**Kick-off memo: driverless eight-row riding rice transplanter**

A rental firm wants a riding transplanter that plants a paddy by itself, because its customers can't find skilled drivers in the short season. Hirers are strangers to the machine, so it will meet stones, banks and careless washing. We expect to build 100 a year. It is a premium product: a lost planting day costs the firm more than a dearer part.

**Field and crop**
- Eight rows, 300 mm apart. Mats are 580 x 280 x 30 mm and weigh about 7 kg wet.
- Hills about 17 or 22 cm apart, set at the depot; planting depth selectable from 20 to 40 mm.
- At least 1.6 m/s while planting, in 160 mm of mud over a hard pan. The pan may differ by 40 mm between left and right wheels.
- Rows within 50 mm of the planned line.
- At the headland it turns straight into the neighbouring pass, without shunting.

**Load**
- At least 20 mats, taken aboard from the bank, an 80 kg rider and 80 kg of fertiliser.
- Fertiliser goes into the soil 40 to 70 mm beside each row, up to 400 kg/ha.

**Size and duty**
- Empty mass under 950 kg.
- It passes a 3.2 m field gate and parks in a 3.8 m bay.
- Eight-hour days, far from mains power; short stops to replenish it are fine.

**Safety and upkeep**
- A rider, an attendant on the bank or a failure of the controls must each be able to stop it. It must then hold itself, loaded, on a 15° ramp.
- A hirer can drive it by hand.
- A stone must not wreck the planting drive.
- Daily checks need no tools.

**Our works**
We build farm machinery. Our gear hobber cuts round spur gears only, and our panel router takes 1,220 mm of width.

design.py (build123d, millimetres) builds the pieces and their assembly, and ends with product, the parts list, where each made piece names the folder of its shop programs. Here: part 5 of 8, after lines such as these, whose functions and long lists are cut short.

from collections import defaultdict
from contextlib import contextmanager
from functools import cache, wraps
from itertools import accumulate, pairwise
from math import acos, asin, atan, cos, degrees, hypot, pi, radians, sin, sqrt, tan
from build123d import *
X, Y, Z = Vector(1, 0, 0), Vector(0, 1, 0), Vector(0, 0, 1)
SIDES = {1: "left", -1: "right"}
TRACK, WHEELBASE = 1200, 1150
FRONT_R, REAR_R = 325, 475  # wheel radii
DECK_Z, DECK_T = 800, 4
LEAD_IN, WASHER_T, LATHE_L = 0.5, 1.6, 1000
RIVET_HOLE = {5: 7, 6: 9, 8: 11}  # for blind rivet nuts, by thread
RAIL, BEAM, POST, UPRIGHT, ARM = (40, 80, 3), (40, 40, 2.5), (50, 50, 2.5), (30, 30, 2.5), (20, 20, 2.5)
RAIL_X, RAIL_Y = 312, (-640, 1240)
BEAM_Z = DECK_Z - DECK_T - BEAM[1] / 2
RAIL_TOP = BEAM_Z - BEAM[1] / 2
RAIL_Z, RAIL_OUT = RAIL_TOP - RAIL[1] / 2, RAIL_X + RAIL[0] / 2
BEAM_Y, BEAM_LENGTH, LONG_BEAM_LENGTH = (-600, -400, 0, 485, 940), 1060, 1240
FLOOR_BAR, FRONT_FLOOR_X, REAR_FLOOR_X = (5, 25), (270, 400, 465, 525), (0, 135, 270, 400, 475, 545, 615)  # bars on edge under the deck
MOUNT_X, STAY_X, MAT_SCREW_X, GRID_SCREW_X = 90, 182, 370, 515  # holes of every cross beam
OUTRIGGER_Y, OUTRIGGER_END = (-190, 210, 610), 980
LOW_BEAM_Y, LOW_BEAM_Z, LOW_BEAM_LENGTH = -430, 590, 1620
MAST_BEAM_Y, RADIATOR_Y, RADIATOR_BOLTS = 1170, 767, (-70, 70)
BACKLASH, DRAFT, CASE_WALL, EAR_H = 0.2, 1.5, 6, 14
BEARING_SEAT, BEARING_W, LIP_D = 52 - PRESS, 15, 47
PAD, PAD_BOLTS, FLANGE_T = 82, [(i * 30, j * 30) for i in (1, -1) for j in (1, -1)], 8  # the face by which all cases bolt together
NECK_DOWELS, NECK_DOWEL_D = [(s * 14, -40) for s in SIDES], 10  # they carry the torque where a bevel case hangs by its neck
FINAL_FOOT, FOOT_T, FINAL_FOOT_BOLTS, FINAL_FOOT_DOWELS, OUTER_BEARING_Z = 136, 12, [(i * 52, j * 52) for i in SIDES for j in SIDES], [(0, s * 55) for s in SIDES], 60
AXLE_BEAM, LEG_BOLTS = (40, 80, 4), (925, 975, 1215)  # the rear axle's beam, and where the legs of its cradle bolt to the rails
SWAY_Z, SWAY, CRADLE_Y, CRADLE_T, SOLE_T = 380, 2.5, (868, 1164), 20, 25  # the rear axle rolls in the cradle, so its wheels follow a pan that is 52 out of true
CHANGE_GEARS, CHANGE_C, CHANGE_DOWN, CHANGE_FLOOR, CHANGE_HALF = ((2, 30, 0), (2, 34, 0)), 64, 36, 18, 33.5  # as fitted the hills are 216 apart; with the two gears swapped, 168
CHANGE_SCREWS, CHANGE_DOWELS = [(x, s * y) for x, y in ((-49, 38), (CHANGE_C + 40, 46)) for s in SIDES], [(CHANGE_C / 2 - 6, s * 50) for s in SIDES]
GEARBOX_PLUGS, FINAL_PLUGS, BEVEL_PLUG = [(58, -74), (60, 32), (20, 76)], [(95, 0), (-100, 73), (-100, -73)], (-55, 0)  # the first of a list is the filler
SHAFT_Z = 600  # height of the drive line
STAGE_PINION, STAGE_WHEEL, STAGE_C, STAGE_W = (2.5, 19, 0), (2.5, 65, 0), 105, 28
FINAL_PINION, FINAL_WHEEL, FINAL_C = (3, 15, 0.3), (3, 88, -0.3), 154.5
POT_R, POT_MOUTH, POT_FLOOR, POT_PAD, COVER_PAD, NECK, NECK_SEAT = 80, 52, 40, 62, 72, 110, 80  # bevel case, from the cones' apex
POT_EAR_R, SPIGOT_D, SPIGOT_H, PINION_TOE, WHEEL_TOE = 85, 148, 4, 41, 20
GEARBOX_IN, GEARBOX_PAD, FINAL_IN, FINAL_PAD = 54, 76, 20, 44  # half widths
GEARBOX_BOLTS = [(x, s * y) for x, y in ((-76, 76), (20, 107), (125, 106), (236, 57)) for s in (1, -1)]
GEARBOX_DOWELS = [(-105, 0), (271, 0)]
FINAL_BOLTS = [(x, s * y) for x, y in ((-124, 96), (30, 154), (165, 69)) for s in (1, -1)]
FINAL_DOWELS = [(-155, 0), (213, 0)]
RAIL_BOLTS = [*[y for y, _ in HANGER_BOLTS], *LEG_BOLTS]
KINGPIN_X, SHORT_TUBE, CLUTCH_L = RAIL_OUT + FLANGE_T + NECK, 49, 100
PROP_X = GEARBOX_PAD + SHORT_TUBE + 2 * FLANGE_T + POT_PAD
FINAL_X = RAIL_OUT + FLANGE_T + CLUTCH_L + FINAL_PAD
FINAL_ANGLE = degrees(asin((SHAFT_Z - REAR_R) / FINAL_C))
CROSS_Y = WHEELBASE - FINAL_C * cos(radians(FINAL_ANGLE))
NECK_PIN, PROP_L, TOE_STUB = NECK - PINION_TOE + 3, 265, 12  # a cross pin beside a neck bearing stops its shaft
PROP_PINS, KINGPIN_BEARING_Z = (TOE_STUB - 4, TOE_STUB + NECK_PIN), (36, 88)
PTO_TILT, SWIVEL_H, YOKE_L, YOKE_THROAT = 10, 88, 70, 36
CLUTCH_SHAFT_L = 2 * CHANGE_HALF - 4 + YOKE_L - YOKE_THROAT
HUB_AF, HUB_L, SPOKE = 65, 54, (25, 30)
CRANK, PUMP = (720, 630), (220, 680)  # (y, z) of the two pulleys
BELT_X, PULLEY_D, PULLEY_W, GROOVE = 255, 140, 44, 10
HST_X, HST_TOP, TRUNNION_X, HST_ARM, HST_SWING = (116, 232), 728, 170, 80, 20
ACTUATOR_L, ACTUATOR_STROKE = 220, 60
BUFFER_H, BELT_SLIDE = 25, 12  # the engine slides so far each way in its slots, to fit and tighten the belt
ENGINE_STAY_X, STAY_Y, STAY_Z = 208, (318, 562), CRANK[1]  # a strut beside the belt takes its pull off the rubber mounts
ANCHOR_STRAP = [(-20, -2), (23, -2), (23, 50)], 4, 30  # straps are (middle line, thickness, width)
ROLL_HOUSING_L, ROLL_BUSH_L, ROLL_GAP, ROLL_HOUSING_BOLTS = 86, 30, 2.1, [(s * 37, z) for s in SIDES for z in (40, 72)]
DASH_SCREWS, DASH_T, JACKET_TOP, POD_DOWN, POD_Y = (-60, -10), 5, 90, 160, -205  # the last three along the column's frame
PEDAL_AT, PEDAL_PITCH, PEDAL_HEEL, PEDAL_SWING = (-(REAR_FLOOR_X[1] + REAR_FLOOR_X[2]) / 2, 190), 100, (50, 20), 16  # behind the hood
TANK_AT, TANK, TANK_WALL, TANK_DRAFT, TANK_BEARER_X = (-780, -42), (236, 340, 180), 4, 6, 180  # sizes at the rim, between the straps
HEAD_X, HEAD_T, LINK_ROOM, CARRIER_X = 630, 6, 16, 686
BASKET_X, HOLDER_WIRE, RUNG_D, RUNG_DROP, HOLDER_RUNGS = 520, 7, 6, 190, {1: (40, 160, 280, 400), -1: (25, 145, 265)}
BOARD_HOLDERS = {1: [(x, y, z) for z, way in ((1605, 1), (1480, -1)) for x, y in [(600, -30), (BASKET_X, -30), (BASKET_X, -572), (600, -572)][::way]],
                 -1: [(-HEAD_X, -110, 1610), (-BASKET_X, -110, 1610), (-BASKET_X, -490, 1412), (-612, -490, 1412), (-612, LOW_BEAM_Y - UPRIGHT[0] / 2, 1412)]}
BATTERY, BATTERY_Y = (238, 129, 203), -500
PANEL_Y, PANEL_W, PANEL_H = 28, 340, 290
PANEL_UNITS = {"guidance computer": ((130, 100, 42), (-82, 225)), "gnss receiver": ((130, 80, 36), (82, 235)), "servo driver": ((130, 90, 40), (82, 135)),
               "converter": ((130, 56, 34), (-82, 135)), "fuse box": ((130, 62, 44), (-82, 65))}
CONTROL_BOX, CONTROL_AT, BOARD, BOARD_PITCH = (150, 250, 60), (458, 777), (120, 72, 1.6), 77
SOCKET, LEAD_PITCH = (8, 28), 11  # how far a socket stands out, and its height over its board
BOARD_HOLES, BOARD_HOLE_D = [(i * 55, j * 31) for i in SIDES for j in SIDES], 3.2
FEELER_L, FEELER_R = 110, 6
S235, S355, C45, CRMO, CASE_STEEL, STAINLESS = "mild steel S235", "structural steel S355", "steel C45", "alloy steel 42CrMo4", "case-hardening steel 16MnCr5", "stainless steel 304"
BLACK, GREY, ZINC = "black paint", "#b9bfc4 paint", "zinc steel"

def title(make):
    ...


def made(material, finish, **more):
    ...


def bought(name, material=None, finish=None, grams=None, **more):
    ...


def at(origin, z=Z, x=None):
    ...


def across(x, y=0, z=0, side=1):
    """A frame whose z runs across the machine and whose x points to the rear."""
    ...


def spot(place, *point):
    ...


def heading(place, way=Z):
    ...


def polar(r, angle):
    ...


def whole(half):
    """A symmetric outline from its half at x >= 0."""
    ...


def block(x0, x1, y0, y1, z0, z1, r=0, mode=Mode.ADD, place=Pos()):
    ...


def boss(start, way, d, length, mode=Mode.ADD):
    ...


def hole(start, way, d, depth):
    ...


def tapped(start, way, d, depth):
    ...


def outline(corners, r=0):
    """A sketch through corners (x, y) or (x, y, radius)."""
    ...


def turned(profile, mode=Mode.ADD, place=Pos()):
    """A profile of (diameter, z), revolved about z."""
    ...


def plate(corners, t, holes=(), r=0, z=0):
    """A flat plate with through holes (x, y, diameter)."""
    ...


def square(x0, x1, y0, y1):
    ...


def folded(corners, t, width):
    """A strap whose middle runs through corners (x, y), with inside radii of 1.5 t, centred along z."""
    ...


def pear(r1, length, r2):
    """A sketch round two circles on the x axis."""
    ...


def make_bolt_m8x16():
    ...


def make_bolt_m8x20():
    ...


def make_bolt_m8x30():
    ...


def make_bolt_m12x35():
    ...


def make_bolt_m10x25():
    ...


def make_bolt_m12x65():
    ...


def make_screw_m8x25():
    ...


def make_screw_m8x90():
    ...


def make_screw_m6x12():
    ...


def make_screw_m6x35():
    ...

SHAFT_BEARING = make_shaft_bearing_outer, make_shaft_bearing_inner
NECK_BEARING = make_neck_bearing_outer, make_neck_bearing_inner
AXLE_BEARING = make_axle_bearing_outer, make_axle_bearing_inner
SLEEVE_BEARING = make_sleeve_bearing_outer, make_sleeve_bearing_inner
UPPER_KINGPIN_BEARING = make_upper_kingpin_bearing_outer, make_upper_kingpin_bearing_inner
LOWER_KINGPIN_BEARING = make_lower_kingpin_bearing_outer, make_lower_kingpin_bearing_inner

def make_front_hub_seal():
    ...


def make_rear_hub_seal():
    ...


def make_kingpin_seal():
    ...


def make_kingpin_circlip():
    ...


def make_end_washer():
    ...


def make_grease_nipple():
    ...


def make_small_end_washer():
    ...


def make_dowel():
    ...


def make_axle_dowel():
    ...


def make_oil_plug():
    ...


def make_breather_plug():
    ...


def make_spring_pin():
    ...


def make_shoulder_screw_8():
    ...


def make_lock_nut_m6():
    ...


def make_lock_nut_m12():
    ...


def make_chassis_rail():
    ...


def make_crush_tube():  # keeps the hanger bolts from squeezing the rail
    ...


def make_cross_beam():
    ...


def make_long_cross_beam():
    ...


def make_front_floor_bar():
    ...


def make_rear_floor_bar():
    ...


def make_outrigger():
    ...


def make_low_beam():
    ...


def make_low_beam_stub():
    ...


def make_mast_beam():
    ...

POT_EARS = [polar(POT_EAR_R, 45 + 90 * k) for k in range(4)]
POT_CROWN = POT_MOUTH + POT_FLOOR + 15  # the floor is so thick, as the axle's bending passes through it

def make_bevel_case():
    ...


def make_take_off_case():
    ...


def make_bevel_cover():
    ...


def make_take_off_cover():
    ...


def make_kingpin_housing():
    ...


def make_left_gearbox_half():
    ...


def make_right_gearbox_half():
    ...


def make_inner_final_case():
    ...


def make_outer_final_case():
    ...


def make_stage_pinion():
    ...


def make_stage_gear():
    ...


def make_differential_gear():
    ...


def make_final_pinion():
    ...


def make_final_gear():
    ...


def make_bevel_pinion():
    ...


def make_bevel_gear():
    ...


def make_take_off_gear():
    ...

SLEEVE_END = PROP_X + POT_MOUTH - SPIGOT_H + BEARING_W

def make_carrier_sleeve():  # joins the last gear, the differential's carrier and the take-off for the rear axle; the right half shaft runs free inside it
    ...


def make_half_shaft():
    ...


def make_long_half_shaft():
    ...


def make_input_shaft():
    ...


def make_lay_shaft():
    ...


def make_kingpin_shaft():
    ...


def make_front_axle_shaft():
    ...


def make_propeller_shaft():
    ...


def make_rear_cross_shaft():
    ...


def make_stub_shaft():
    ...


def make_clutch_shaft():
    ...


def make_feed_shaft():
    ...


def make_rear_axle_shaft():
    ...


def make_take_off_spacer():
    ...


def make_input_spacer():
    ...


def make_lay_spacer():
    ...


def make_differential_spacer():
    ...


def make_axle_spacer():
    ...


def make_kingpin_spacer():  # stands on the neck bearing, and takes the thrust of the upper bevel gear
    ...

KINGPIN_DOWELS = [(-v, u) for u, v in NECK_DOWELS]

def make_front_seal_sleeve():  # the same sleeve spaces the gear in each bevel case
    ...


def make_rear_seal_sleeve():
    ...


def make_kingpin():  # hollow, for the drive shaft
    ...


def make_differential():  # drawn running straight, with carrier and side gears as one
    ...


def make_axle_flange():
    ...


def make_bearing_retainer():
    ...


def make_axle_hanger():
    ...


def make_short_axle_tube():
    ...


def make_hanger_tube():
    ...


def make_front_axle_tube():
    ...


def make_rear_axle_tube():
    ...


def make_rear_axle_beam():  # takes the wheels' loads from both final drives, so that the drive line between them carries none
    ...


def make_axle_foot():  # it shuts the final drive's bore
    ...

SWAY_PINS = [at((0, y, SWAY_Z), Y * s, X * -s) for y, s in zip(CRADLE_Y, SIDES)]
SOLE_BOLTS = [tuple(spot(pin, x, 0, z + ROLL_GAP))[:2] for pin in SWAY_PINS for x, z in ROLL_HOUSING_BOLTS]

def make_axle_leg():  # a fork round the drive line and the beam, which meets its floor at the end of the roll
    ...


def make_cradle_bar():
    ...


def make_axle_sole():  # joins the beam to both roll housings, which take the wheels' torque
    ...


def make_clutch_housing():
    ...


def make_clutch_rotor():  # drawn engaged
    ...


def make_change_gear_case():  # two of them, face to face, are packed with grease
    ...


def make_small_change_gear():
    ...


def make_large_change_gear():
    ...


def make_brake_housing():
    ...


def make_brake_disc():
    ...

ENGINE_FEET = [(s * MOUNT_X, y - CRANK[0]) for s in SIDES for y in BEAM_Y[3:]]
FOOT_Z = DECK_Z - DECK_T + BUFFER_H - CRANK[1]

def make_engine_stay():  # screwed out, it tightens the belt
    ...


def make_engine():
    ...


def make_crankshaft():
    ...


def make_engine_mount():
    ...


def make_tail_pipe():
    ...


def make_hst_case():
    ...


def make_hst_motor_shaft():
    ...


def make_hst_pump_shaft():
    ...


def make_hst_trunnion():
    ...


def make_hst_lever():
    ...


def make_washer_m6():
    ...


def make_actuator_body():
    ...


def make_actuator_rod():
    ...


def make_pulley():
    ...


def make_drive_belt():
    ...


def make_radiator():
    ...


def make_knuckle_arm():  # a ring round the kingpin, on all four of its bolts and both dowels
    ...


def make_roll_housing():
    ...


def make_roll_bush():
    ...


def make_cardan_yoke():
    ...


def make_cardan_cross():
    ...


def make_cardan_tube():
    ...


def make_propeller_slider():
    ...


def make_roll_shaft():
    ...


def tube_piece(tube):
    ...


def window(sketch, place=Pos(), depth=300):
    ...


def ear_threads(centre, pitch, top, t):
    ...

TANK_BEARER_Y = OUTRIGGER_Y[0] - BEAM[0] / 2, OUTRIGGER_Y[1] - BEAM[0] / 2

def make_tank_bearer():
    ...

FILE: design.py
def board_holder(side):
    return BOARD_HOLDERS[side], HOLDER_WIRE, 0, 2 * HOLDER_WIRE


@made(S235, "white paint")
def make_left_board_holder():
    return tube_piece(board_holder(1))


@made(S235, "white paint")
def make_right_board_holder():
    return tube_piece(board_holder(-1))


RUNG_X = BASKET_X + (HOLDER_WIRE + RUNG_D) / 2
HOLDER_RUNG = [(0, 0, HOLDER_WIRE / 2), (0, 0, -RUNG_DROP), (HEAD_X - UPRIGHT[0] - RUNG_X, 0, -RUNG_DROP)], RUNG_D, 0, 2 * RUNG_D


@made(S235, "white paint")
def make_holder_rung():
    return tube_piece(HOLDER_RUNG)


@bought("radio remote receiver with whip aerial and stop relay, 12 V 2 W", "plastic", "#eab4d4 plastic", 260)
def make_remote_receiver():
    with BuildPart() as p:
        block(-3, 0, -12, 12, -14, 30)
        block(-8, 50, -30, 30, 22, 66, 5)
        turned([(0, 60), (20, 60), (18, 185, 6), (0, 185)], place=Pos(12, 0))
        hole((0, 0, 0), -X, 6.6, 3)
    return p.part


# ---------------------------------------------------------------- electrics
def eared_box(length, width, height):
    """A sealed box whose two ears take M5 screws, 20 further apart than it is long."""
    with BuildPart() as p:
        plate(square(-length / 2 - 16, length / 2 + 16, -9, 9), 3, [(s * (length / 2 + 10), 0, 5.5) for s in SIDES], 5)
        plate(square(-length / 2, length / 2, -width / 2, width / 2), height, [], 4)
    return p.part


@bought("sealed guidance computer with CAN and watchdog relay, 12 V 15 W", "aluminium", "aluminium", 750)
def make_guidance_computer():
    return eared_box(*PANEL_UNITS["guidance computer"][0])


@bought("RTK GNSS receiver with correction modem, 10 Hz, CAN, 12 V 6 W", "aluminium", "dark grey paint", 480)
def make_gnss_receiver():
    return eared_box(*PANEL_UNITS["gnss receiver"][0])


@bought("servo driver 12 V 60 A, CAN, with enable input", "aluminium", "black paint", 650)
def make_servo_driver():
    return eared_box(*PANEL_UNITS["servo driver"][0])


@bought("DC-DC converter 9 to 16 V in; 24 V 1 A, 12 V 5 A and 5 V 2 A out", "aluminium", "aluminium", 380)
def make_converter():
    return eared_box(*PANEL_UNITS["converter"][0])


@bought("fuse and relay box 12 V, with 100 A stop contactor and eight relays", "plastic", "black plastic", 520)
def make_fuse_box():
    return eared_box(*PANEL_UNITS["fuse box"][0])


@bought("inertial measuring unit, CAN, 24 V 3 W", "plastic", "white plastic", 350)
def make_inertial_unit():
    return eared_box(100, 105, 55)


@bought("tilt sensor, CAN, 12 V 1 W", "plastic", "black plastic", 60)
def make_tilt_sensor():
    return eared_box(44, 40, 22)


FLOAT_SENSOR = "sealed Hall angle sensor with sprung feeler lever, IP68, CAN, 12 V 1 W"


@bought(FLOAT_SENSOR, "plastic", "black plastic", 70)
def make_height_sensor():  # reads how the mud tilts an inner float; the lift valve keeps that tilt, and so the depth, constant
    with BuildPart() as p:
        add(eared_box(44, 40, 22))
        hole((0, 0, 22), -Z, 10.1, 10)
        hole((0, 0, 15.1), -Z, 20.2, 5.2)
    return p.part


@bought(FLOAT_SENSOR, "stainless steel", "stainless steel", 40)
def make_height_feeler():
    with BuildPart() as p:
        turned([(0, 10), (20, 10), (20, 15), (10, 15), (10, 24), (0, 24)])
        extrude(Pos(0, 0, 23) * pear(9, FEELER_L, FEELER_R), 4, dir=Z)
    return p.part


@bought("key switch off, run, start in a flanged box, 12 V 10 A", "plastic", "black plastic", 110)
def make_key_switch():
    with BuildPart() as p:
        add(eared_box(44, 40, 16))
        boss((0, 0, 16), Z, 22, 4)
        block(-11, 11, -2, 2, 19, 40, 1.5)
    return p.part


@bought("detented throttle dial in a flanged box, Hall sensor, 5 V", "plastic", "black plastic", 90)
def make_throttle_dial():  # sets the governor from idle to 3200 rpm
    with BuildPart() as p:
        add(eared_box(44, 40, 12))
        turned([(0, 11), (34, 11), (30, 26, 3), (0, 26)])
    return p.part


PEDAL = "floor pedal with return spring and stops, NC contact 10 A, and Hall sensor, IP67"


@bought(PEDAL, "aluminium", "black paint", 380)
def make_pedal_base():  # clutch and brake in one: its contact opens the HST's bypass and lets the brake spring on
    with BuildPart() as p:
        add(eared_box(PEDAL_PITCH - 20, 50, 16))
        block(-24, 24, 0, PEDAL_HEEL[0] + 16, 0, 10, 3)
        boss((-24, *PEDAL_HEEL), X, 32, 48)
        hole((-24, *PEDAL_HEEL), X, 12.1, 48)
    return p.part


@bought(PEDAL, "aluminium", "black rubber", 320)
def make_brake_pedal():
    with BuildPart() as p:
        block(-36, 36, -145, 12, 17, 23, 2)
        for y in range(-135, 0, 22):
            block(-30, 30, y, y + 8, 22, 25)
        for s in SIDES:
            block(s * 24.1, s * 30, -12, 10, -11, 18)
        boss((-30, 0, 0), X, 12, 60)
    return p.part


@made(S235, BLACK)
def make_pedal_plate():  # between two floor bars
    half = (REAR_FLOOR_X[2] - REAR_FLOOR_X[1] - FLOOR_BAR[0]) / 2
    with BuildPart() as p:
        plate(square(-half, half, -30, 70), 5, [(0, 0, 20)])
        ear_threads((0, 0), PEDAL_PITCH, 5, 5)
    return p.part


@bought("battery terminal clamp with 125 A main fuse, 12 V", "plastic", "red plastic", 90)
def make_main_fuse():
    with BuildPart() as p:
        block(-14, 14, -14, 44, 0, 24)
        hole((0, 0, 0), Z, 14, 18)
    return p.part


def grommet(bore, d, wall):
    with BuildPart() as p:
        turned([(bore, -wall), (d, -wall), (d, 0), (d + 6, 0), (d + 6, 3, 1), (bore, 3)])
    return p.part


@bought("push-in cable grommet for a 20 hole", "rubber", "black rubber", 2)
def make_dash_grommet():
    return grommet(15, 20.6, DASH_T)


@bought("push-in tank grommet for an 8 hose in a 12 hole, nbr", "rubber", "black rubber", 1)
def make_tank_grommet():
    return grommet(8, 12.8, TANK_WALL)


@bought("latching mushroom stop switch in a flanged box, two NC contacts, 10 A", "plastic", "#d01818 plastic", 120)
def make_stop_button():
    with BuildPart() as p:
        add(eared_box(50, 50, 30))
        turned([(0, 29), (22, 29), (22, 40), (40, 40), (40, 52, 8), (0, 52)])
    return p.part


@bought("starter battery 55B24, 12 V 45 Ah", "plastic", "black plastic", 12500)
def make_battery():
    length, width, height = BATTERY
    with BuildPart() as p:
        block(-length / 2, length / 2, -width / 2, width / 2, 0, height, 5)
        for s in SIDES:
            block(s * 20.1, s * 110, -55, 22, height - 1, height + 8)
            boss((s * 95, 40, height), Z, 14, 20)
    return p.part


BATTERY_STRAP = [(s * y, z) for s in (-1, 1) for y, z in [(BATTERY[1] / 2 + 1, BATTERY[2] + 1), (BATTERY[1] / 2 + 1, 1), (114, 1)][::s]], 2, 40
PANEL = [(-14, 1), (PANEL_Y + 1, 1), (PANEL_Y + 1, PANEL_H)], 2, PANEL_W


@made(S235, ZINC)
def make_battery_strap():
    with BuildPart() as p:
        folded(*BATTERY_STRAP)
        for y in BEAM_Y[:2]:
            hole((y - BATTERY_Y, 0, 0), Y, 6.6, 2)
    return p.part


@made(S235, ZINC)
def make_equipment_panel():
    with BuildPart() as p:
        folded(*PANEL)
        for s in SIDES:
            hole((0, 0, s * MOUNT_X), Y, 9, 2)
            for (length, _, _), (x, z) in PANEL_UNITS.values():
                hole((PANEL_Y, z, x + s * (length / 2 + 10)), X, RIVET_HOLE[5], 2)
    return p.part


CONTROL_SCREWS = [(0, s * (CONTROL_BOX[1] / 2 + 10)) for s in SIDES]
LID_SCREWS = [(i * 50, j * (CONTROL_BOX[1] / 2 - 4.5)) for i in SIDES for j in SIDES]
BOARD_PLACES = [Pos(0, k * BOARD_PITCH, 12) for k in (-1, 0, 1)]


@made(S235, BLACK)
def make_control_tray():
    with BuildPart() as p:
        plate(square(-60, 60, OUTRIGGER_Y[2] + BEAM[0] / 2 - CONTROL_AT[1], BEAM_Y[4] + 10 - CONTROL_AT[1]), 5, r=4)
        for x, y in CONTROL_SCREWS:
            tapped((x, y, 5), -Z, 5, 5)
    return p.part


@bought("flanged die-cast enclosure 150 x 250 x 60, IP66, with three keyed 23-way bulkhead sockets", "aluminium", "#b9bfc4 paint", 800)
def make_control_box():
    w, l, h = CONTROL_BOX
    with BuildPart() as p:
        plate(square(-12, 12, -l / 2 - 16, l / 2 + 16), 3, [(x, y, 5.5) for x, y in CONTROL_SCREWS], 5)
        plate(square(-w / 2, w / 2, -l / 2, l / 2), h, r=8)
        window(outline(square(3 - w / 2, w / 2 - 3, 9 - l / 2, l / 2 - 9), 5), Pos(0, 0, h), h - 3)
        for place in BOARD_PLACES:
            block(-w / 2 - SOCKET[0], 5 - w / 2, -31, 31, SOCKET[1] - 12, SOCKET[1] + 12, place=place)
            for x, y in BOARD_HOLES:
                boss(spot(place, x, y), -Z, 7, 10)
                tapped(spot(place, x, y), -Z, 3, 9)
        for x, y in LID_SCREWS:
            tapped((x, y, h), -Z, 5, 12)
    return p.part


@bought("lid of the enclosure 150 x 250, with gasket", "aluminium", "#b9bfc4 paint", 330)
def make_control_box_lid():
    w, l, _ = CONTROL_BOX
    with BuildPart() as p:
        plate(square(-w / 2, w / 2, -l / 2, l / 2), 3, [(x, y, 5.5) for x, y in LID_SCREWS], 8)
    return p.part


@made("FR4", "green plastic")
def make_node_board():
    with BuildPart() as p:
        plate(square(-BOARD[0] / 2, BOARD[0] / 2, -BOARD[1] / 2, BOARD[1] / 2), BOARD[2], [(x, y, BOARD_HOLE_D) for x, y in BOARD_HOLES])
    return p.part


# ---------------------------------------------------------------- places, bodies, joins and order of assembly
PLACES, BODIES, JOINS, JOINTS, COUPLES, LOOPS, STOPS, FOLLOWERS, SPRINGS, DRIVES = defaultdict(list), {"frame": []}, [], [], [], [], [], [], [], []
ORDER = []
# Screws in gear cases, shafts and pivots are of class 8.8 with a locking patch. Gearbox and final drives run in oil; bevel cases, chain cases, rotors and arms in fluid grease.
# All joints of cases, and the hexagon bores that lead out of them, are closed with liquid sealant
# A hexagon bore slides closely on its shaft and is located by hubs, spacers, pins and end bolts
BENCH = [(ORDER, "frame")]


def way_in(way, travel):
    return {"path": [list(move) for move in way]} if isinstance(way, list) else {"in_place": way} if isinstance(way, str) else {"from": list(way), "travel": travel}


@contextmanager
def group(name, way, travel=600, body=None, **more):
    """What is fitted inside is built aside, and then put in as one."""
    BENCH.append(([], body or BENCH[-1][1]))
    yield
    steps = BENCH.pop()[0]
    BENCH[-1][0].extend([{"group": name, "steps": steps}, {"put": ["@" + name], **way_in(way, travel), **more}])


def fit(make, place, way=1, travel=150, body=None, **joins):
    """Places one copy. way: 1 or -1 along its own z, a direction, a path, a word, or 0 to go in with the copy before."""
    PLACES[title(make)].append(place)
    name, (steps, usual) = f"{title(make)}-{len(PLACES[title(make)])}", BENCH[-1]
    BODIES.setdefault(body or usual, []).append(name)
    if isinstance(way, int) and not way:
        steps[-1]["put"].append(name)
    else:
        steps.append({"put": [name], **(way_in(heading(place) * way if isinstance(way, int) else way, travel) if steps else {})})
    JOINS.extend([name, other, kind] for kind, others in joins.items() for other in ([others] if isinstance(others, str) else others))
    return name


def latest(make):
    return f"{title(make)}-{len(PLACES[title(make)])}"


def screws(make, place, spots, z, travel=60, body=None, down=False):
    """Screws in one step, their heads on the level z of a frame, on its upper side unless down. travel is a length or a path; in a narrow gap they come in from the side."""
    if isinstance(travel, list):
        return [fit(make, place * Pos(x, y, z) * Rot(180 * down, 0, 0), 0 if k else travel, body=body) for k, (x, y) in enumerate(spots)]
    if travel < 30:
        lift = heading(place) * (-travel if down else travel)
        return [fit(make, place * Pos(x, y, z) * Rot(180 * down, 0, 0), 0 if k % 2 else [lift, heading(place, X) * 3 * x], body=body) for k, (x, y) in enumerate(spots)]
    return [fit(make, place * Pos(x, y, z) * Rot(180 * down, 0, 0), int(not k), travel, body) for k, (x, y) in enumerate(spots)]


def washered(make, place, spots, z, travel=60, body=None, down=False):
    """Screws that bear on plastics or rubber, each on a large washer."""
    screws(make_washer_m6, place, spots, z, travel, body, down)
    screws(make, place, spots, z + (-WASHER_T if down else WASHER_T), travel, body, down)


def rivet_nuts(make, place, spots, z, host):
    """Sets rivet nuts in a thin wall whose face is the level z of a frame."""
    JOINS.extend([name, host, "crimp"] for name in screws(make, place, spots, z, 30))


def end_bolt(washer, place, body, way=1):
    """A washer and a bolt on a shaft's end."""
    fit(washer, place, way, 60, body)
    fit(make_bolt_m10x25, place * Pos(0, 0, 4), way, 60, body)


def oil_plugs(place, spots, z):
    """A filler with its breather, and plain plugs for the level and the drain."""
    screws(make_breather_plug, place, spots[:1], z)
    screws(make_oil_plug, place, spots[1:], z)


def axle_dowels(place, spots, z, host):
    JOINS.extend([name, host, "press"] for name in screws(make_axle_dowel, place, spots, z))


def bearing(rings, place, way, housing, body):
    """Presses a bearing into its housing, and gives the inner ring's name."""
    fit(rings[0], place, way, press=housing)
    return fit(rings[1], place, 0, body=body)


def joint(name, on, point, axis, span=None, kind="hinge", **more):
    """A joint that moves the body of the same name."""
    JOINTS.append({"name": name, "type": kind, "on": on, "moves": name, "at": list(point), "axis": list(axis), **({"range": list(span)} if span else {}), **more})


def at_rest(moving=None):
    """The axes that the two jointed shafts span. Each moves while the others stand."""
    return {name: 0 for name in ("propeller shaft", "rear axle", "lift", "level") if name != moving}


def couple(follows, drive, ratio, between, **more):
    COUPLES.append({"follows": follows, "drive": drive, **({"ratio": ratio} if ratio else {}), "between": list(between), **more})


def loop(first, second, point, axis, **more):
    LOOPS.append({"between": [first, second], "at": list(point), "axis": list(axis), **more})


def stops(name, span, *between):
    STOPS.extend({"joint": name, "at": end, "between": list(between)} for end in span)


def drive(name, by, rated, peak, speed, **more):
    DRIVES.append({"joint": name, "by": list(by), "rated": rated, "peak": peak, "speed": speed, **more})


BEAMS = {}


def weld_chassis():
    """The ladder frame, MIG welded."""
    BEAMS[BEAM_Y[0]] = fit(make_cross_beam, Pos(0, BEAM_Y[0], BEAM_Z))
    rails = {s: fit(make_chassis_rail, at((s * RAIL_X, sum(RAIL_Y) / 2, RAIL_Z), Z, Y), -Z, weld=BEAMS.values()) for s in SIDES}
    for s in SIDES:
        for y in RAIL_BOLTS:
            fit(make_crush_tube, across(s * RAIL_X - RAIL[0] / 2, y, RAIL_Z), s, 60, weld=rails[s])
    for y in BEAM_Y[1:]:
        BEAMS[y] = fit(make_long_cross_beam if y in BEAM_Y[2:4] else make_cross_beam, Pos(0, y, BEAM_Z), weld=rails.values())
    for make, ends, offsets in ((make_front_floor_bar, BEAM_Y[1:3], FRONT_FLOOR_X), (make_rear_floor_bar, BEAM_Y[2:4], REAR_FLOOR_X)):
        for x, y in whole([(x, sum(ends) / 2) for x in offsets]):
            fit(make, at((x, y, DECK_Z - DECK_T - FLOOR_BAR[1] / 2), Z, Y), weld=[BEAMS[end] for end in ends])
    bars = [f"Rear floor bar-{k + 1}" for k, place in enumerate(PLACES["Rear floor bar"]) if abs(place.position.X - PEDAL_AT[0]) < PEDAL_PITCH]
    fit(make_pedal_plate, Pos(*PEDAL_AT, DECK_Z - DECK_T - 5), weld=bars)
    fit(make_mast_beam, Pos(0, MAST_BEAM_Y, RAIL_Z), weld=rails.values())
    stubs = []
    for s in SIDES:
        for y in OUTRIGGER_Y[s < 0:]:
            fit(make_outrigger, at((s * (OUTRIGGER_END + RAIL_OUT) / 2, y, RAIL_TOP - BEAM[1] / 2), Z, X * s), X * s, weld=rails[s])
        stubs.append(fit(make_low_beam_stub, at((s * RAIL_X, LOW_BEAM_Y, (RAIL_TOP - RAIL[1] + LOW_BEAM_Z + POST[1] / 2) / 2), X, Z), -Z, weld=rails[s]))
    fit(make_low_beam, Pos(0, LOW_BEAM_Y, LOW_BEAM_Z), -Z, weld=stubs)
    for s in SIDES:
        fit(make_tank_bearer, at((TANK_AT[0] + s * TANK_BEARER_X, sum(TANK_BEARER_Y) / 2, RAIL_TOP - BEAM[1] / 2), Z, Y), -Z, weld=["Outrigger-4", *[BEAMS[BEAM_Y[2]]] * (s > 0)])


def pinion_frame(apex, phase=0):
    return apex * at((0, 0, 0), X, -Z) * Rot(0, 0, phase)


def cross_pins(shaft, place, stations, body):
    for z in stations:
        fit(make_spring_pin, place * at((0, -13, z), Y), 1, 30, body, press=shaft)


BEVEL_PARTS = make_bevel_case, make_bevel_cover, make_front_seal_sleeve, make_bevel_gear, SHAFT_BEARING

TAKE_OFF_PARTS = make_take_off_case, make_take_off_cover, make_take_off_spacer, make_take_off_gear, SLEEVE_BEARING


def bevel_box(apex, pinion_body, gear_body, phase=0, covered=True, after_pinion=None, parts=BEVEL_PARTS):
    """A bevel case with its pair and bearings: the pinion lies on the frame's x, the gear on its z. Gives the case, and what sits on each shaft."""
    make_case, make_cover, make_spacer, make_gear, rings_of_gear = parts
    pot = apex * Pos(0, 0, POT_MOUTH) * Rot(180, 0, 0)
    case = fit(make_case, pot)
    fit(make_oil_plug, pot * Pos(*BEVEL_PLUG, POT_CROWN))
    small, large = pinion_frame(apex, phase), apex * Rot(0, 0, -phase / 2)
    neck = bearing(NECK_BEARING, small * Pos(0, 0, NECK_SEAT), 1, case, pinion_body)
    rings = [bearing(rings_of_gear, large * Pos(0, 0, -POT_FLOOR - BEARING_W), 1, case, gear_body)]
    pinion = fit(make_bevel_pinion, small, [heading(apex, X) * -40, heading(apex) * 150], body=pinion_body)
    if after_pinion:
        after_pinion([pinion, neck])
    fit(make_spacer, apex * Pos(0, 0, -POT_FLOOR), body=gear_body)
    gear = fit(make_gear, large, body=gear_body)
    if covered:
        with group(f"cover of {case}", heading(apex), 100):
            cover = fit(make_cover, apex * Pos(0, 0, POT_MOUTH))
            rings.append(bearing(rings_of_gear, large * Pos(0, 0, POT_MOUTH - SPIGOT_H), -1, cover, gear_body))
        screws(make_bolt_m8x20, apex, POT_EARS, POT_MOUTH + FLANGE_T)
    return case, [pinion, neck], [gear, *rings]


def axle_tube(name, start, make, length, make_end, way, twist=0):
    """A tube welded between a flange at start and another flange or a hanger."""
    with group(name, way, 250):
        first = fit(make_axle_flange, start)
        tube = fit(make, start, weld=first)
        end = start * Pos(0, 0, FLANGE_T + length)
        fit(make_end, end * Rot(0, 0, twist + 180 * (heading(end, Y).Z < 0)), weld=tube)
    screws(make_bolt_m8x20, start, PAD_BOLTS, FLANGE_T, 22)


def wheel(body, centre, make_hub, make_spoke, make_rim, make_tyre):
    with group(body, [heading(centre) * HUB_L, Z * -120, heading(centre) * 200], body=body):  # with the machine jacked up
        hoop = fit(make_rim, centre)
        places = [centre * Rot(0, 0, 30 + 60 * k) * at((HUB_AF / 2, 0, 0), X, Z) for k in range(6)]
        fit(make_hub, centre, weld=[fit(make_spoke, place, [heading(place) * -10, heading(centre) * 100], weld=hoop) for place in places])
        fit(make_tyre, centre, "poured", overmould=hoop)  # vulcanised onto the rim in a press
    end_bolt(make_end_washer, centre * Pos(0, 0, HUB_L / 2), body)


def gearbox():
    """Two spur stages of 65:19 from the HST to the differential."""
    shafts = {name: across(0, k * STAGE_C, SHAFT_Z) for k, name in enumerate(("front cross shaft", "lay shaft", "input shaft"))}
    front, lay, first = shafts.values()
    right = fit(make_right_gearbox_half, across(0, 0, SHAFT_Z, -1))
    rings = {name: [bearing(SLEEVE_BEARING if place is front else SHAFT_BEARING, place * Pos(0, 0, -GEARBOX_IN - BEARING_W), 1, right, name)] for name, place in shafts.items()}
    inside, second = Pos(0, 0, -GEARBOX_IN), Pos(0, 0, STAGE_W - GEARBOX_IN)
    lay_shaft = fit(make_lay_shaft, lay * Pos(0, 0, -GEARBOX_IN - BEARING_W), body="lay shaft")
    input_shaft = fit(make_input_shaft, first * Pos(0, 0, -GEARBOX_PAD - 34), body="input shaft")
    one = fit(make_stage_pinion, first * inside, 1, 250, "input shaft"), fit(make_stage_gear, lay * inside, 1, 250, "lay shaft")
    fit(make_differential_spacer, front * inside, body="front cross shaft")
    two = fit(make_stage_pinion, lay * second, 1, 250, "lay shaft"), fit(make_differential_gear, front * second, 1, 250, "front cross shaft")
    fit(make_carrier_sleeve, front * Pos(0, 0, -SLEEVE_END), -1, body="front cross shaft", press=rings["front cross shaft"])
    fit(make_differential, front, body="front cross shaft", press="Carrier sleeve-1")
    fit(make_input_spacer, first * second, body="input shaft")
    fit(make_lay_spacer, lay * second * Pos(0, 0, STAGE_W), body="lay shaft")
    for x, y in GEARBOX_DOWELS:
        fit(make_dowel, front * Pos(x, y, -8), press=right)
    with group("left gearbox half", X, 200):
        left = fit(make_left_gearbox_half, front)
        for name, place in shafts.items():
            rings[name].append(bearing(SHAFT_BEARING, place * Pos(0, 0, GEARBOX_IN), -1, left, name))
    screws(make_screw_m8x25, front, GEARBOX_BOLTS, EAR_H, 80)
    JOINS.extend([shaft, inner, "press"] for shaft, name in ((lay_shaft, "lay shaft"), (input_shaft, "input shaft")) for inner in rings[name])
    for name, place in shafts.items():
        joint(name, "frame", place.position, X)
    ratio = -STAGE_WHEEL[1] / STAGE_PINION[1]
    couple("lay shaft", "front cross shaft", ratio, two)
    couple("input shaft", "lay shaft", ratio, one)
    oil_plugs(across(0, 0, SHAFT_Z, -1), GEARBOX_PLUGS, GEARBOX_IN + CASE_WALL)
    return rings["front cross shaft"][1]


def front_corner(s, carried):
    """Two bevel pairs take the drive down through the hollow kingpin to the wheel."""
    knuckle, spindle, axle = (f"{SIDES[s]} {name}" for name in ("knuckle", "kingpin shaft", "front wheel"))
    top, foot = at((s * KINGPIN_X, 0, SHAFT_Z), -Z, X * -s), at((s * KINGPIN_X, 0, FRONT_R), X * s, Z)
    neck, turned_axle = at(spot(foot, NECK, 0, 0), Z, X * s), foot * Rot(0, 0, -22.5)
    with group(f"{SIDES[s]} front corner", X * s, 500):
        case, on_half, on_spindle = bevel_box(top, "front cross shaft", spindle, 90, covered=False)
        axle_dowels(at(spot(top, NECK, 0, 0), X * -s, Y * -s), NECK_DOWELS, FLANGE_T - 27.5, case)
        toe = pinion_frame(top, 90) * Pos(0, 0, PINION_TOE)
        cross_pins(fit(make_half_shaft if s > 0 else make_long_half_shaft, toe, body="front cross shaft", press=[*on_half, *carried, "Differential-1"]), toe, [NECK_PIN], "front cross shaft")
        with group(f"{SIDES[s]} swivel", -Z, 100):
            housing = fit(make_kingpin_housing, top * Pos(0, 0, POT_MOUTH))
            rings = [bearing(kind, neck * Pos(0, 0, z), way, housing, knuckle) for kind, z, way in zip((LOWER_KINGPIN_BEARING, UPPER_KINGPIN_BEARING), KINGPIN_BEARING_Z, (-1, 1))]
            fit(make_kingpin_seal, neck * Pos(0, 0, 25), -1, press=housing)
            with group(f"{SIDES[s]} knuckle", -Z, 300, knuckle):
                case, on_foot, on_axle = bevel_box(foot, spindle, axle, 45)
                axle_dowels(neck, KINGPIN_DOWELS, 2 * FLANGE_T - 28, case)
                fit(make_front_axle_shaft, turned_axle * Pos(0, 0, -POT_FLOOR - BEARING_W), body=axle, press=on_axle)
                end_bolt(make_small_end_washer, foot * at((0, 0, -POT_FLOOR - BEARING_W), -Z), axle)
                fit(make_front_hub_seal, foot * Pos(0, 0, COVER_PAD) * Rot(180, 0, 0), -1, press=latest(make_bevel_cover))
                fit(make_front_seal_sleeve, foot * Pos(0, 0, POT_MOUTH - SPIGOT_H + BEARING_W), body=axle)
                toe = pinion_frame(foot, 45) * Pos(0, 0, PINION_TOE)
                fit(make_kingpin_shaft, toe, body=spindle, press=on_foot + on_spindle)
                fit(make_kingpin_spacer, neck, 1, 300, spindle)
                fit(make_kingpin, neck, 1, 300)
                fit(make_knuckle_arm, at(spot(neck, 0, 0, FLANGE_T * (1.5 - s / 2)), Z * s, X * s), Z, 300)
                screws(make_bolt_m8x30, neck, PAD_BOLTS, 2 * FLANGE_T)
            fit(make_kingpin_circlip, neck * Pos(0, 0, 107), 1, 200, knuckle)
        screws(make_bolt_m8x20, top, POT_EARS, POT_MOUTH + FLANGE_T)
        end_bolt(make_small_end_washer, top * at((0, 0, -POT_FLOOR - BEARING_W), -Z), spindle)
    screws(make_bolt_m8x20, across(s * RAIL_OUT, 0, SHAFT_Z, -s), PAD_BOLTS, 0, 22)
    joint(knuckle, "frame", neck.position, Z)
    joint(spindle, "frame", top.position, Z)
    joint(axle, knuckle, (s * TRACK / 2, 0, FRONT_R), X)
    couple(spindle, "front cross shaft", -s / 2, (on_spindle[0], on_half[0]))
    couple(axle, spindle, -s / 2, (on_axle[0], on_foot[0]))
    return turned_axle * Pos(0, 0, TRACK / 2 - KINGPIN_X)


def final_frame(s):
    return at((s * FINAL_X, WHEELBASE, REAR_R), X * s, Vector(0, *polar(1, 180 - FINAL_ANGLE)))


def rear_axle_frame():
    """A beam between the final drives; welded in a jig that holds the feet by their dowel holes."""
    with group("rear axle frame", [X * -14, Z * -400]):
        beam = fit(make_rear_axle_beam, Pos(0, WHEELBASE, REAR_R))
        fit(make_axle_sole, Pos(0, 0, REAR_R - AXLE_BEAM[1] / 2 - SOLE_T), -Z, weld=beam)
        for s in SIDES:
            fit(make_axle_foot, final_frame(s) * Pos(0, 0, -FINAL_PAD - FOOT_T), weld=beam)


def axle_cradle():
    """Two legs and two bars, on whose pins the rear axle rolls."""
    with group("axle cradle", -Z, 400):
        with group("cradle weldment", Z):
            legs = [fit(make_axle_leg, across(RAIL_OUT))]
            bars = [fit(make_cradle_bar, pin, -X, weld=legs) for pin in SWAY_PINS]
            legs.append(fit(make_axle_leg, across(-RAIL_OUT - FLANGE_T), -X, weld=bars))
            for pin, bar in zip(SWAY_PINS, bars):
                fit(make_roll_shaft, pin, 1, 40, weld=bar)
        for end, pin in zip(("front", "rear"), SWAY_PINS):
            with group(f"{end} axle pivot", [heading(pin) * 92, Z * -200], body="rear axle"):
                place = pin * Pos(0, 0, ROLL_GAP)
                housing = fit(make_roll_housing, place)
                for face in (Pos(0, 0, ROLL_HOUSING_L), Rot(180, 0, 0)):
                    fit(make_roll_bush, place * face, press=housing)
                fit(make_grease_nipple, place * at((0, -30, ROLL_HOUSING_L / 2), -Y))
    screws(make_screw_m8x90, Pos(), SOLE_BOLTS, SWAY_Z - 30, 100, "rear axle", True)
    joint("rear axle", "frame", (0, sum(CRADLE_Y) / 2, SWAY_Z), Y, (-SWAY, SWAY), holds_by="load", after=at_rest("rear axle"))
    for s, leg in zip(SIDES, legs):
        stops("rear axle", [s * SWAY], "Rear axle beam-1", leg)


def cardan(name, first, last, driving, driven, sliders, shafts, span):
    """A jointed shaft from the frame first to the frame last. Gives the copies that slide, and their way."""
    way, pin = (last.position - first.position).normalized(), heading(first, X)
    other, (near, tube, slider, far) = way.cross(pin).normalized(), (f"{name} {part}" for part in ("first cross", "tube", "slider", "last cross"))
    fit(make_cardan_yoke, first, 1, 40, driving, clamp=shafts[0])
    fit(make_cardan_cross, at(first.position, pin.cross(other), pin), 0, body=near)
    fit(make_cardan_tube, at(first.position, -way, other), 0, body=tube)
    sliding = [fit(make, at(last.position, way, other), 0, body=slider) for make in sliders]
    sliding += [fit(make_cardan_cross, at(last.position, pin.cross(other), pin), 0, body=far), fit(make_cardan_yoke, last, 0, body=driven, clamp=shafts[1])]
    joint(near, driving, first.position, pin)
    joint(tube, near, first.position, other)
    joint(slider, tube, last.position, way, span, "slide")
    joint(far, slider, last.position, other)
    return sliding, way


def pinion_shaft(make, apex, body, pins, phase=0):
    """What fits a pinned shaft to the pinion of a bevel case."""
    toe = pinion_frame(apex, phase) * Pos(0, 0, PINION_TOE - TOE_STUB) * Rot(0, 0, 60)
    return lambda on: cross_pins(fit(make, toe, body=body, press=on), toe, pins, body)


def neck_retainer(apex):
    fit(make_bearing_retainer, pinion_frame(apex) * Pos(0, 0, NECK))
    screws(make_bolt_m8x20, pinion_frame(apex), PAD_BOLTS, NECK + FLANGE_T)


def final_drive(s):
    """Side clutch and spur reduction of one rear wheel."""
    axle = f"{SIDES[s]} rear wheel"
    centre = final_frame(s)
    upper = centre * Pos(FINAL_C, 0, 0)
    ratio, phase = -FINAL_WHEEL[1] / FINAL_PINION[1], s * (FINAL_ANGLE - 60)
    small, large = upper * Rot(0, 0, phase), centre * Rot(0, 0, phase / ratio)
    with group(f"{SIDES[s]} final drive", X * s, 200):
        inner = fit(make_inner_final_case, centre * Rot(180, 0, 0))
        on_axle = [bearing(AXLE_BEARING, large * Pos(0, 0, -FINAL_IN - 17), 1, inner, axle)]
        on_stub = [bearing(SHAFT_BEARING, small * Pos(0, 0, -FINAL_IN - BEARING_W), 1, inner, "rear cross shaft")]
        gear = fit(make_final_gear, large * Pos(0, 0, -FINAL_IN), body=axle)
        pinion = fit(make_final_pinion, small * Pos(0, 0, -FINAL_IN), body="rear cross shaft")
        stub = fit(make_stub_shaft, small * Pos(0, 0, FINAL_IN + BEARING_W) * Rot(180, 0, 0), -1, body="rear cross shaft", press=on_stub)
        for x, y in FINAL_DOWELS:
            fit(make_dowel, centre * Pos(x, y, -8), press=inner)
        with group(f"{SIDES[s]} outer final case", X * s, 100):
            outer = fit(make_outer_final_case, centre)
            oil_plugs(centre, FINAL_PLUGS, FINAL_IN + 2 + CASE_WALL)
            on_axle.append(bearing(AXLE_BEARING, large * Pos(0, 0, OUTER_BEARING_Z), -1, outer, axle))
            fit(make_axle_spacer, large * Pos(0, 0, FINAL_IN), -1, body=axle)
            JOINS.append([stub, bearing(SHAFT_BEARING, small * Pos(0, 0, FINAL_IN), -1, outer, "rear cross shaft"), "press"])
        screws(make_screw_m8x25, centre, FINAL_BOLTS, EAR_H)
        fit(make_rear_axle_shaft, large * Pos(0, 0, -FINAL_IN - 17), body=axle, press=on_axle)
        end_bolt(make_end_washer, centre * at((0, 0, -FINAL_IN - 17), -Z), axle)
        axle_dowels(centre * Rot(180, 0, 0), FINAL_FOOT_DOWELS, FINAL_PAD + FOOT_T - 28.5, inner)
        fit(make_rear_hub_seal, centre * Pos(0, 0, OUTER_BEARING_Z + 24) * Rot(180, 0, 0), -1, press=outer)
        fit(make_rear_seal_sleeve, centre * Pos(0, 0, OUTER_BEARING_Z + 17), body=axle)
        clutch = upper * Pos(0, 0, -FINAL_PAD) * Rot(180, 0, 0)
        fit(make_clutch_housing, clutch)
        fit(make_clutch_rotor, clutch * Rot(0, 0, -phase), 0, body="rear cross shaft")
        screws(make_bolt_m8x20, clutch, PAD_BOLTS, FLANGE_T, 22)
    screws(make_bolt_m8x20, across(s * RAIL_OUT, CROSS_Y, SHAFT_Z, -s), PAD_BOLTS, 0, 22)
    joint(axle, "rear axle", (s * TRACK / 2, WHEELBASE, REAR_R), X)
    couple(axle, "rear cross shaft", 1 / ratio, (gear, pinion))
    return large * Pos(0, 0, TRACK / 2 - FINAL_X)


PTO = at((PROP_X + COVER_PAD - POT_PAD, CROSS_Y, SHAFT_Z), -X, Vector(0, *polar(1, -PTO_TILT)))
CHANGE_CASE = pinion_frame(PTO, 180 - CHANGE_DOWN) * Pos(0, 0, NECK + FLANGE_T + CLUTCH_L)
CHANGE_OUTPUT = CHANGE_CASE * Pos(CHANGE_C, 0) * Rot(0, 0, CHANGE_DOWN - 2 * PTO_TILT)


def planter_take_off():
    """A bevel pair, the planting clutch and the change gears that set the hills' spacing. Gives what sits on the cross shaft."""
    _, on_stub, on_cross = bevel_box(PTO, "pto", "rear cross shaft", 2 * PTO_TILT)
    stub, cover = pinion_frame(PTO, 2 * PTO_TILT), CHANGE_CASE * Pos(CHANGE_C, 0, 2 * CHANGE_HALF) * Rot(0, 180, 0)
    fit(make_stub_shaft, stub * Pos(0, 0, PINION_TOE), body="pto", press=on_stub)
    fit(make_axle_flange, pinion_frame(PTO) * Pos(0, 0, NECK))
    with group("planting clutch", heading(stub), 100):
        fit(make_clutch_housing, pinion_frame(PTO) * Pos(0, 0, NECK + FLANGE_T))
        rotor = fit(make_clutch_rotor, stub * Pos(0, 0, NECK + FLANGE_T), 0, body="pto", clamp="Stub shaft-1")
    for bolt in PAD_BOLTS:
        screws(make_bolt_m8x30, pinion_frame(PTO), [bolt], NECK + 2 * FLANGE_T, [heading(stub) * 31, heading(pinion_frame(PTO), X) * 3 * bolt[0]])
    case = fit(make_change_gear_case, CHANGE_CASE)
    screws(make_bolt_m8x30, CHANGE_CASE, PAD_BOLTS, CHANGE_FLOOR)
    axes, shafts, gears = {"pto": stub * Pos(0, 0, NECK + FLANGE_T + CLUTCH_L), "change shaft": CHANGE_OUTPUT * Rot(0, 0, 120)}, [], []
    for (body, axis), make, start in zip(axes.items(), (make_small_change_gear, make_large_change_gear), (2 * CHANGE_HALF - 4 - CLUTCH_SHAFT_L, 4)):
        inner = bearing(SHAFT_BEARING, axis * Pos(0, 0, CHANGE_FLOOR - BEARING_W), 1, case, body)
        shafts.append(fit(make_clutch_shaft, axis * Pos(0, 0, start), body=body, press=inner, clamp=[rotor] * (body == "pto")))
        gears.append(fit(make, axis * Pos(0, 0, CHANGE_FLOOR), body=body))
    for x, y in CHANGE_DOWELS:
        fit(make_dowel, CHANGE_CASE * Pos(x, y, CHANGE_HALF - 8), press=case)
    with group("change gear cover", heading(CHANGE_CASE), 100):
        lid = fit(make_change_gear_case, cover)
        for (body, axis), shaft in zip(axes.items(), shafts):
            JOINS.append([shaft, bearing(SHAFT_BEARING, axis * Pos(0, 0, 2 * CHANGE_HALF - CHANGE_FLOOR), -1, lid, body), "press"])
    screws(make_screw_m6x35, cover, CHANGE_SCREWS, 11, down=True)
    for body, axis in axes.items():
        joint(body, "rear axle", axis.position, heading(axis))
    couple("pto", "rear cross shaft", 2, (on_stub[0], on_cross[0]))
    couple("change shaft", "pto", -CHANGE_GEARS[0][1] / CHANGE_GEARS[1][1], gears[::-1])
    return on_cross


def actuator(name, on, moved, anchor, way):
    """A linear actuator along the x of a frame, from a shoulder screw on one body to one on the other."""
    body, rod = f"{name} actuator", f"{name} actuator rod"
    pair = fit(make_actuator_body, anchor, way, body=body), fit(make_actuator_rod, anchor, 0, body=rod)
    fit(make_shoulder_screw_8, anchor * Pos(0, 0, 20), 1, 40, on)
    screws(make_lock_nut_m6, anchor, [(0, 0)], -ANCHOR_STRAP[1], 30, on, down=True)
    fit(make_shoulder_screw_8, anchor * Pos(ACTUATOR_L, 0, 20), 1, 40, moved)
    joint(body, on, anchor.position, heading(anchor))
    joint(rod, body, spot(anchor, ACTUATOR_L, 0, 10), heading(anchor, X), (-ACTUATOR_STROKE / 2, ACTUATOR_STROKE / 2), "slide")
    loop(rod, moved, spot(anchor, ACTUATOR_L, 0, 10), heading(anchor))
    return pair


def running_gear():
    """Both axles, joined by the propeller shaft, go up under the chassis together. Gives the places of the wheels."""
    hubs = {}
    with group("running gear", -Z, 800):
        with group("front axle", -Z):
            carried = {1: [gearbox()], -1: []}
            first = across(0, 2 * STAGE_C, SHAFT_Z)
            hst = fit(make_hst_case, first), fit(make_hst_motor_shaft, first, 0, body="input shaft")
            pump = fit(make_hst_pump_shaft, across(0, *PUMP), 0, body="pump")
            fit(make_hst_trunnion, Pos(TRUNNION_X, PUMP[0], HST_TOP), 0, body="hst lever")
            screws(make_bolt_m8x20, first, PAD_BOLTS, GEARBOX_PAD + FLANGE_T, 22)
            fit(make_pulley, across(BELT_X, *PUMP), body="pump", clamp=pump)
            for make, z in ((make_hst_lever, 4), (make_washer_m6, 10), (make_screw_m6x12, 11.6)):
                fit(make, Pos(TRUNNION_X, PUMP[0], HST_TOP + z) * Rot(0, 0, 180), body="hst lever")
            brake = across(-GEARBOX_PAD, 2 * STAGE_C, SHAFT_Z, -1)
            fit(make_brake_housing, brake)
            fit(make_brake_disc, brake, 0, body="input shaft")
            screws(make_bolt_m8x20, brake, PAD_BOLTS, FLANGE_T, 22)
            axle_tube("left front axle tube", across(GEARBOX_PAD, 0, SHAFT_Z), make_front_axle_tube, RAIL_OUT - GEARBOX_PAD - FLANGE_T, make_axle_hanger, X)
            axle_tube("take-off spool", across(-GEARBOX_PAD, 0, SHAFT_Z, -1), make_short_axle_tube, SHORT_TUBE, make_axle_flange, -X)
            take_off = across(-PROP_X, 0, SHAFT_Z, -1)
            with group("take-off", -X, 200):
                _, ahead, on_front = bevel_box(take_off, "propeller shaft", "front cross shaft", after_pinion=pinion_shaft(make_propeller_shaft, take_off, "propeller shaft", PROP_PINS), parts=TAKE_OFF_PARTS)
            screws(make_bolt_m8x20, take_off, PAD_BOLTS, -POT_PAD - FLANGE_T, 22, down=True)
            axle_tube("right front axle tube", take_off * Pos(0, 0, COVER_PAD), make_hanger_tube, SHORT_TUBE, make_axle_hanger, -X)
            JOINS.extend(["Carrier sleeve-1", other, "press"] for other in on_front)
            for s in SIDES:
                hubs[f"{SIDES[s]} front wheel"] = front_corner(s, carried[s])
        rear = at((-PROP_X, CROSS_Y, SHAFT_Z), -X, -Y)
        rear_yoke = pinion_frame(rear) * Pos(0, 0, NECK + YOKE_L)
        cardan("propeller", pinion_frame(take_off) * Pos(0, 0, PINION_TOE - TOE_STUB + PROP_L + YOKE_THROAT), rear_yoke, "propeller shaft", "axle pinion",
               [make_propeller_slider], ("Propeller shaft-1", "Feed shaft-1"), (-5, 5))
        with group("rear axle", Y, 200, "rear axle"):
            _, behind, on_rear = bevel_box(rear, "axle pinion", "rear cross shaft", after_pinion=pinion_shaft(make_feed_shaft, rear, "axle pinion", PROP_PINS[:1]))
            neck_retainer(rear)
            axle_tube("rear axle tube", across(POT_PAD - PROP_X, CROSS_Y, SHAFT_Z), make_rear_axle_tube, 2 * (PROP_X - POT_PAD - FLANGE_T), make_axle_flange, X, -PTO_TILT)
            with group("planter take-off", X, 200):
                on_pto = planter_take_off()
            screws(make_bolt_m8x20, PTO, PAD_BOLTS, COVER_PAD + FLANGE_T, 22)
            for s, tilt in ((1, PTO_TILT), (-1, 0)):
                axle_tube(f"{SIDES[s]} rear axle tube", across(s * (PROP_X + COVER_PAD), CROSS_Y, SHAFT_Z, s) * Rot(0, 0, -tilt), make_short_axle_tube, SHORT_TUBE, make_axle_flange, X * s, tilt)
            fit(make_rear_cross_shaft, across(2 - RAIL_OUT - FLANGE_T - CLUTCH_L / 2, CROSS_Y, SHAFT_Z), 1, 800, "rear cross shaft", press=on_rear + on_pto)
            for s in SIDES:
                hubs[f"{SIDES[s]} rear wheel"] = final_drive(s)
                if s > 0:
                    rear_axle_frame()
                for bolt in FINAL_FOOT_BOLTS:
                    aside = Y if abs(spot(final_frame(s), *bolt).Z - REAR_R) > AXLE_BEAM[1] / 2 else -Z
                    screws(make_bolt_m12x35, final_frame(s), [bolt], -FINAL_PAD - FOOT_T, [X * -s * 40, aside * 300], down=True)
        axle_cradle()
    for s in SIDES:
        place = across(s * RAIL_X, 0, RAIL_Z, s)
        for y in RAIL_BOLTS:
            screws(make_bolt_m12x65, place, [(y, 0)], RAIL[0] / 2 + FLANGE_T, [X * s * 80, Z * -600] if y < WHEELBASE / 2 else 80)
            screws(make_lock_nut_m12, place, [(y, 0)], -RAIL[0] / 2, [X * -s * 18, Z * (-600 if y < BEAM_Y[4] else 200)], down=True)
    joint("rear cross shaft", "rear axle", rear.position, X)
    joint("axle pinion", "propeller last cross", rear_yoke.position, X)
    for bearing in (NECK_SEAT, NECK):
        loop("axle pinion", "rear axle", spot(pinion_frame(rear), 0, 0, bearing), Y)
    joint("propeller shaft", "frame", take_off.position, Y, after=at_rest("propeller shaft"))
    couple("rear cross shaft", "propeller shaft", -0.5, (on_rear[0], behind[0]))
    couple("front cross shaft", "propeller shaft", 0.5, (on_front[0], ahead[0]))
    drive("propeller shaft", hst, 170, 298, 2640, brake=True)  # 5.85:1 from the HST; with 11.73:1 on to the rear wheels that is 2000 N m for all four, at 1.86 m/s
    joint("hst lever", "frame", (TRUNNION_X, PUMP[0], HST_TOP), Z, (-HST_SWING, HST_SWING))
    drive("hst lever", actuator("hst", "frame", "hst lever", at((TRUNNION_X - HST_ARM, PUMP[0] + ACTUATOR_L, HST_TOP + 10), Z, -Y), [Z * 2, X * -30, Z * 300]), 12, 16, 8.6)
    return hubs


def engine():
    place = Pos(0, *CRANK)
    screws(make_engine_mount, place, ENGINE_FEET, FOOT_Z - BUFFER_H)
    with group("engine", Z, 700):
        unit = fit(make_engine, place), fit(make_crankshaft, across(0, *CRANK), 0, body="crank")
        pulley = fit(make_pulley, across(BELT_X, *CRANK), body="crank", clamp=unit[1])
        fit(make_tail_pipe, Pos(), Y, clamp=unit[0])
    screws(make_bolt_m8x16, place, ENGINE_FEET, FOOT_Z + 8)
    stay = across(ENGINE_STAY_X, STAY_Y[0], STAY_Z)
    fit(make_engine_stay, stay, -Z)
    screws(make_bolt_m8x30, stay, [(y - STAY_Y[0], 0) for y in STAY_Y], 16, 40)
    belt = fit(make_drive_belt, at((BELT_X, *PUMP), X, Vector(0, *CRANK) - Vector(0, *PUMP)), "wound")  # endless: it goes over the pulleys with the engine slid forward
    joint("crank", "frame", (BELT_X, *CRANK), X)
    joint("pump", "frame", (BELT_X, *PUMP), X)
    couple("pump", "crank", None, ("Pulley-1", pulley), belt=belt)
    drive("crank", unit, 48, 55, 19200)
    fit(make_radiator, at((-RAIL_OUT, RADIATOR_Y, RAIL_TOP), Z, -X), -X)
    screws(make_bolt_m8x16, Pos(-RAIL_X, RADIATOR_Y, RAIL_TOP), [(0, y) for y in RADIATOR_BOLTS], 4)
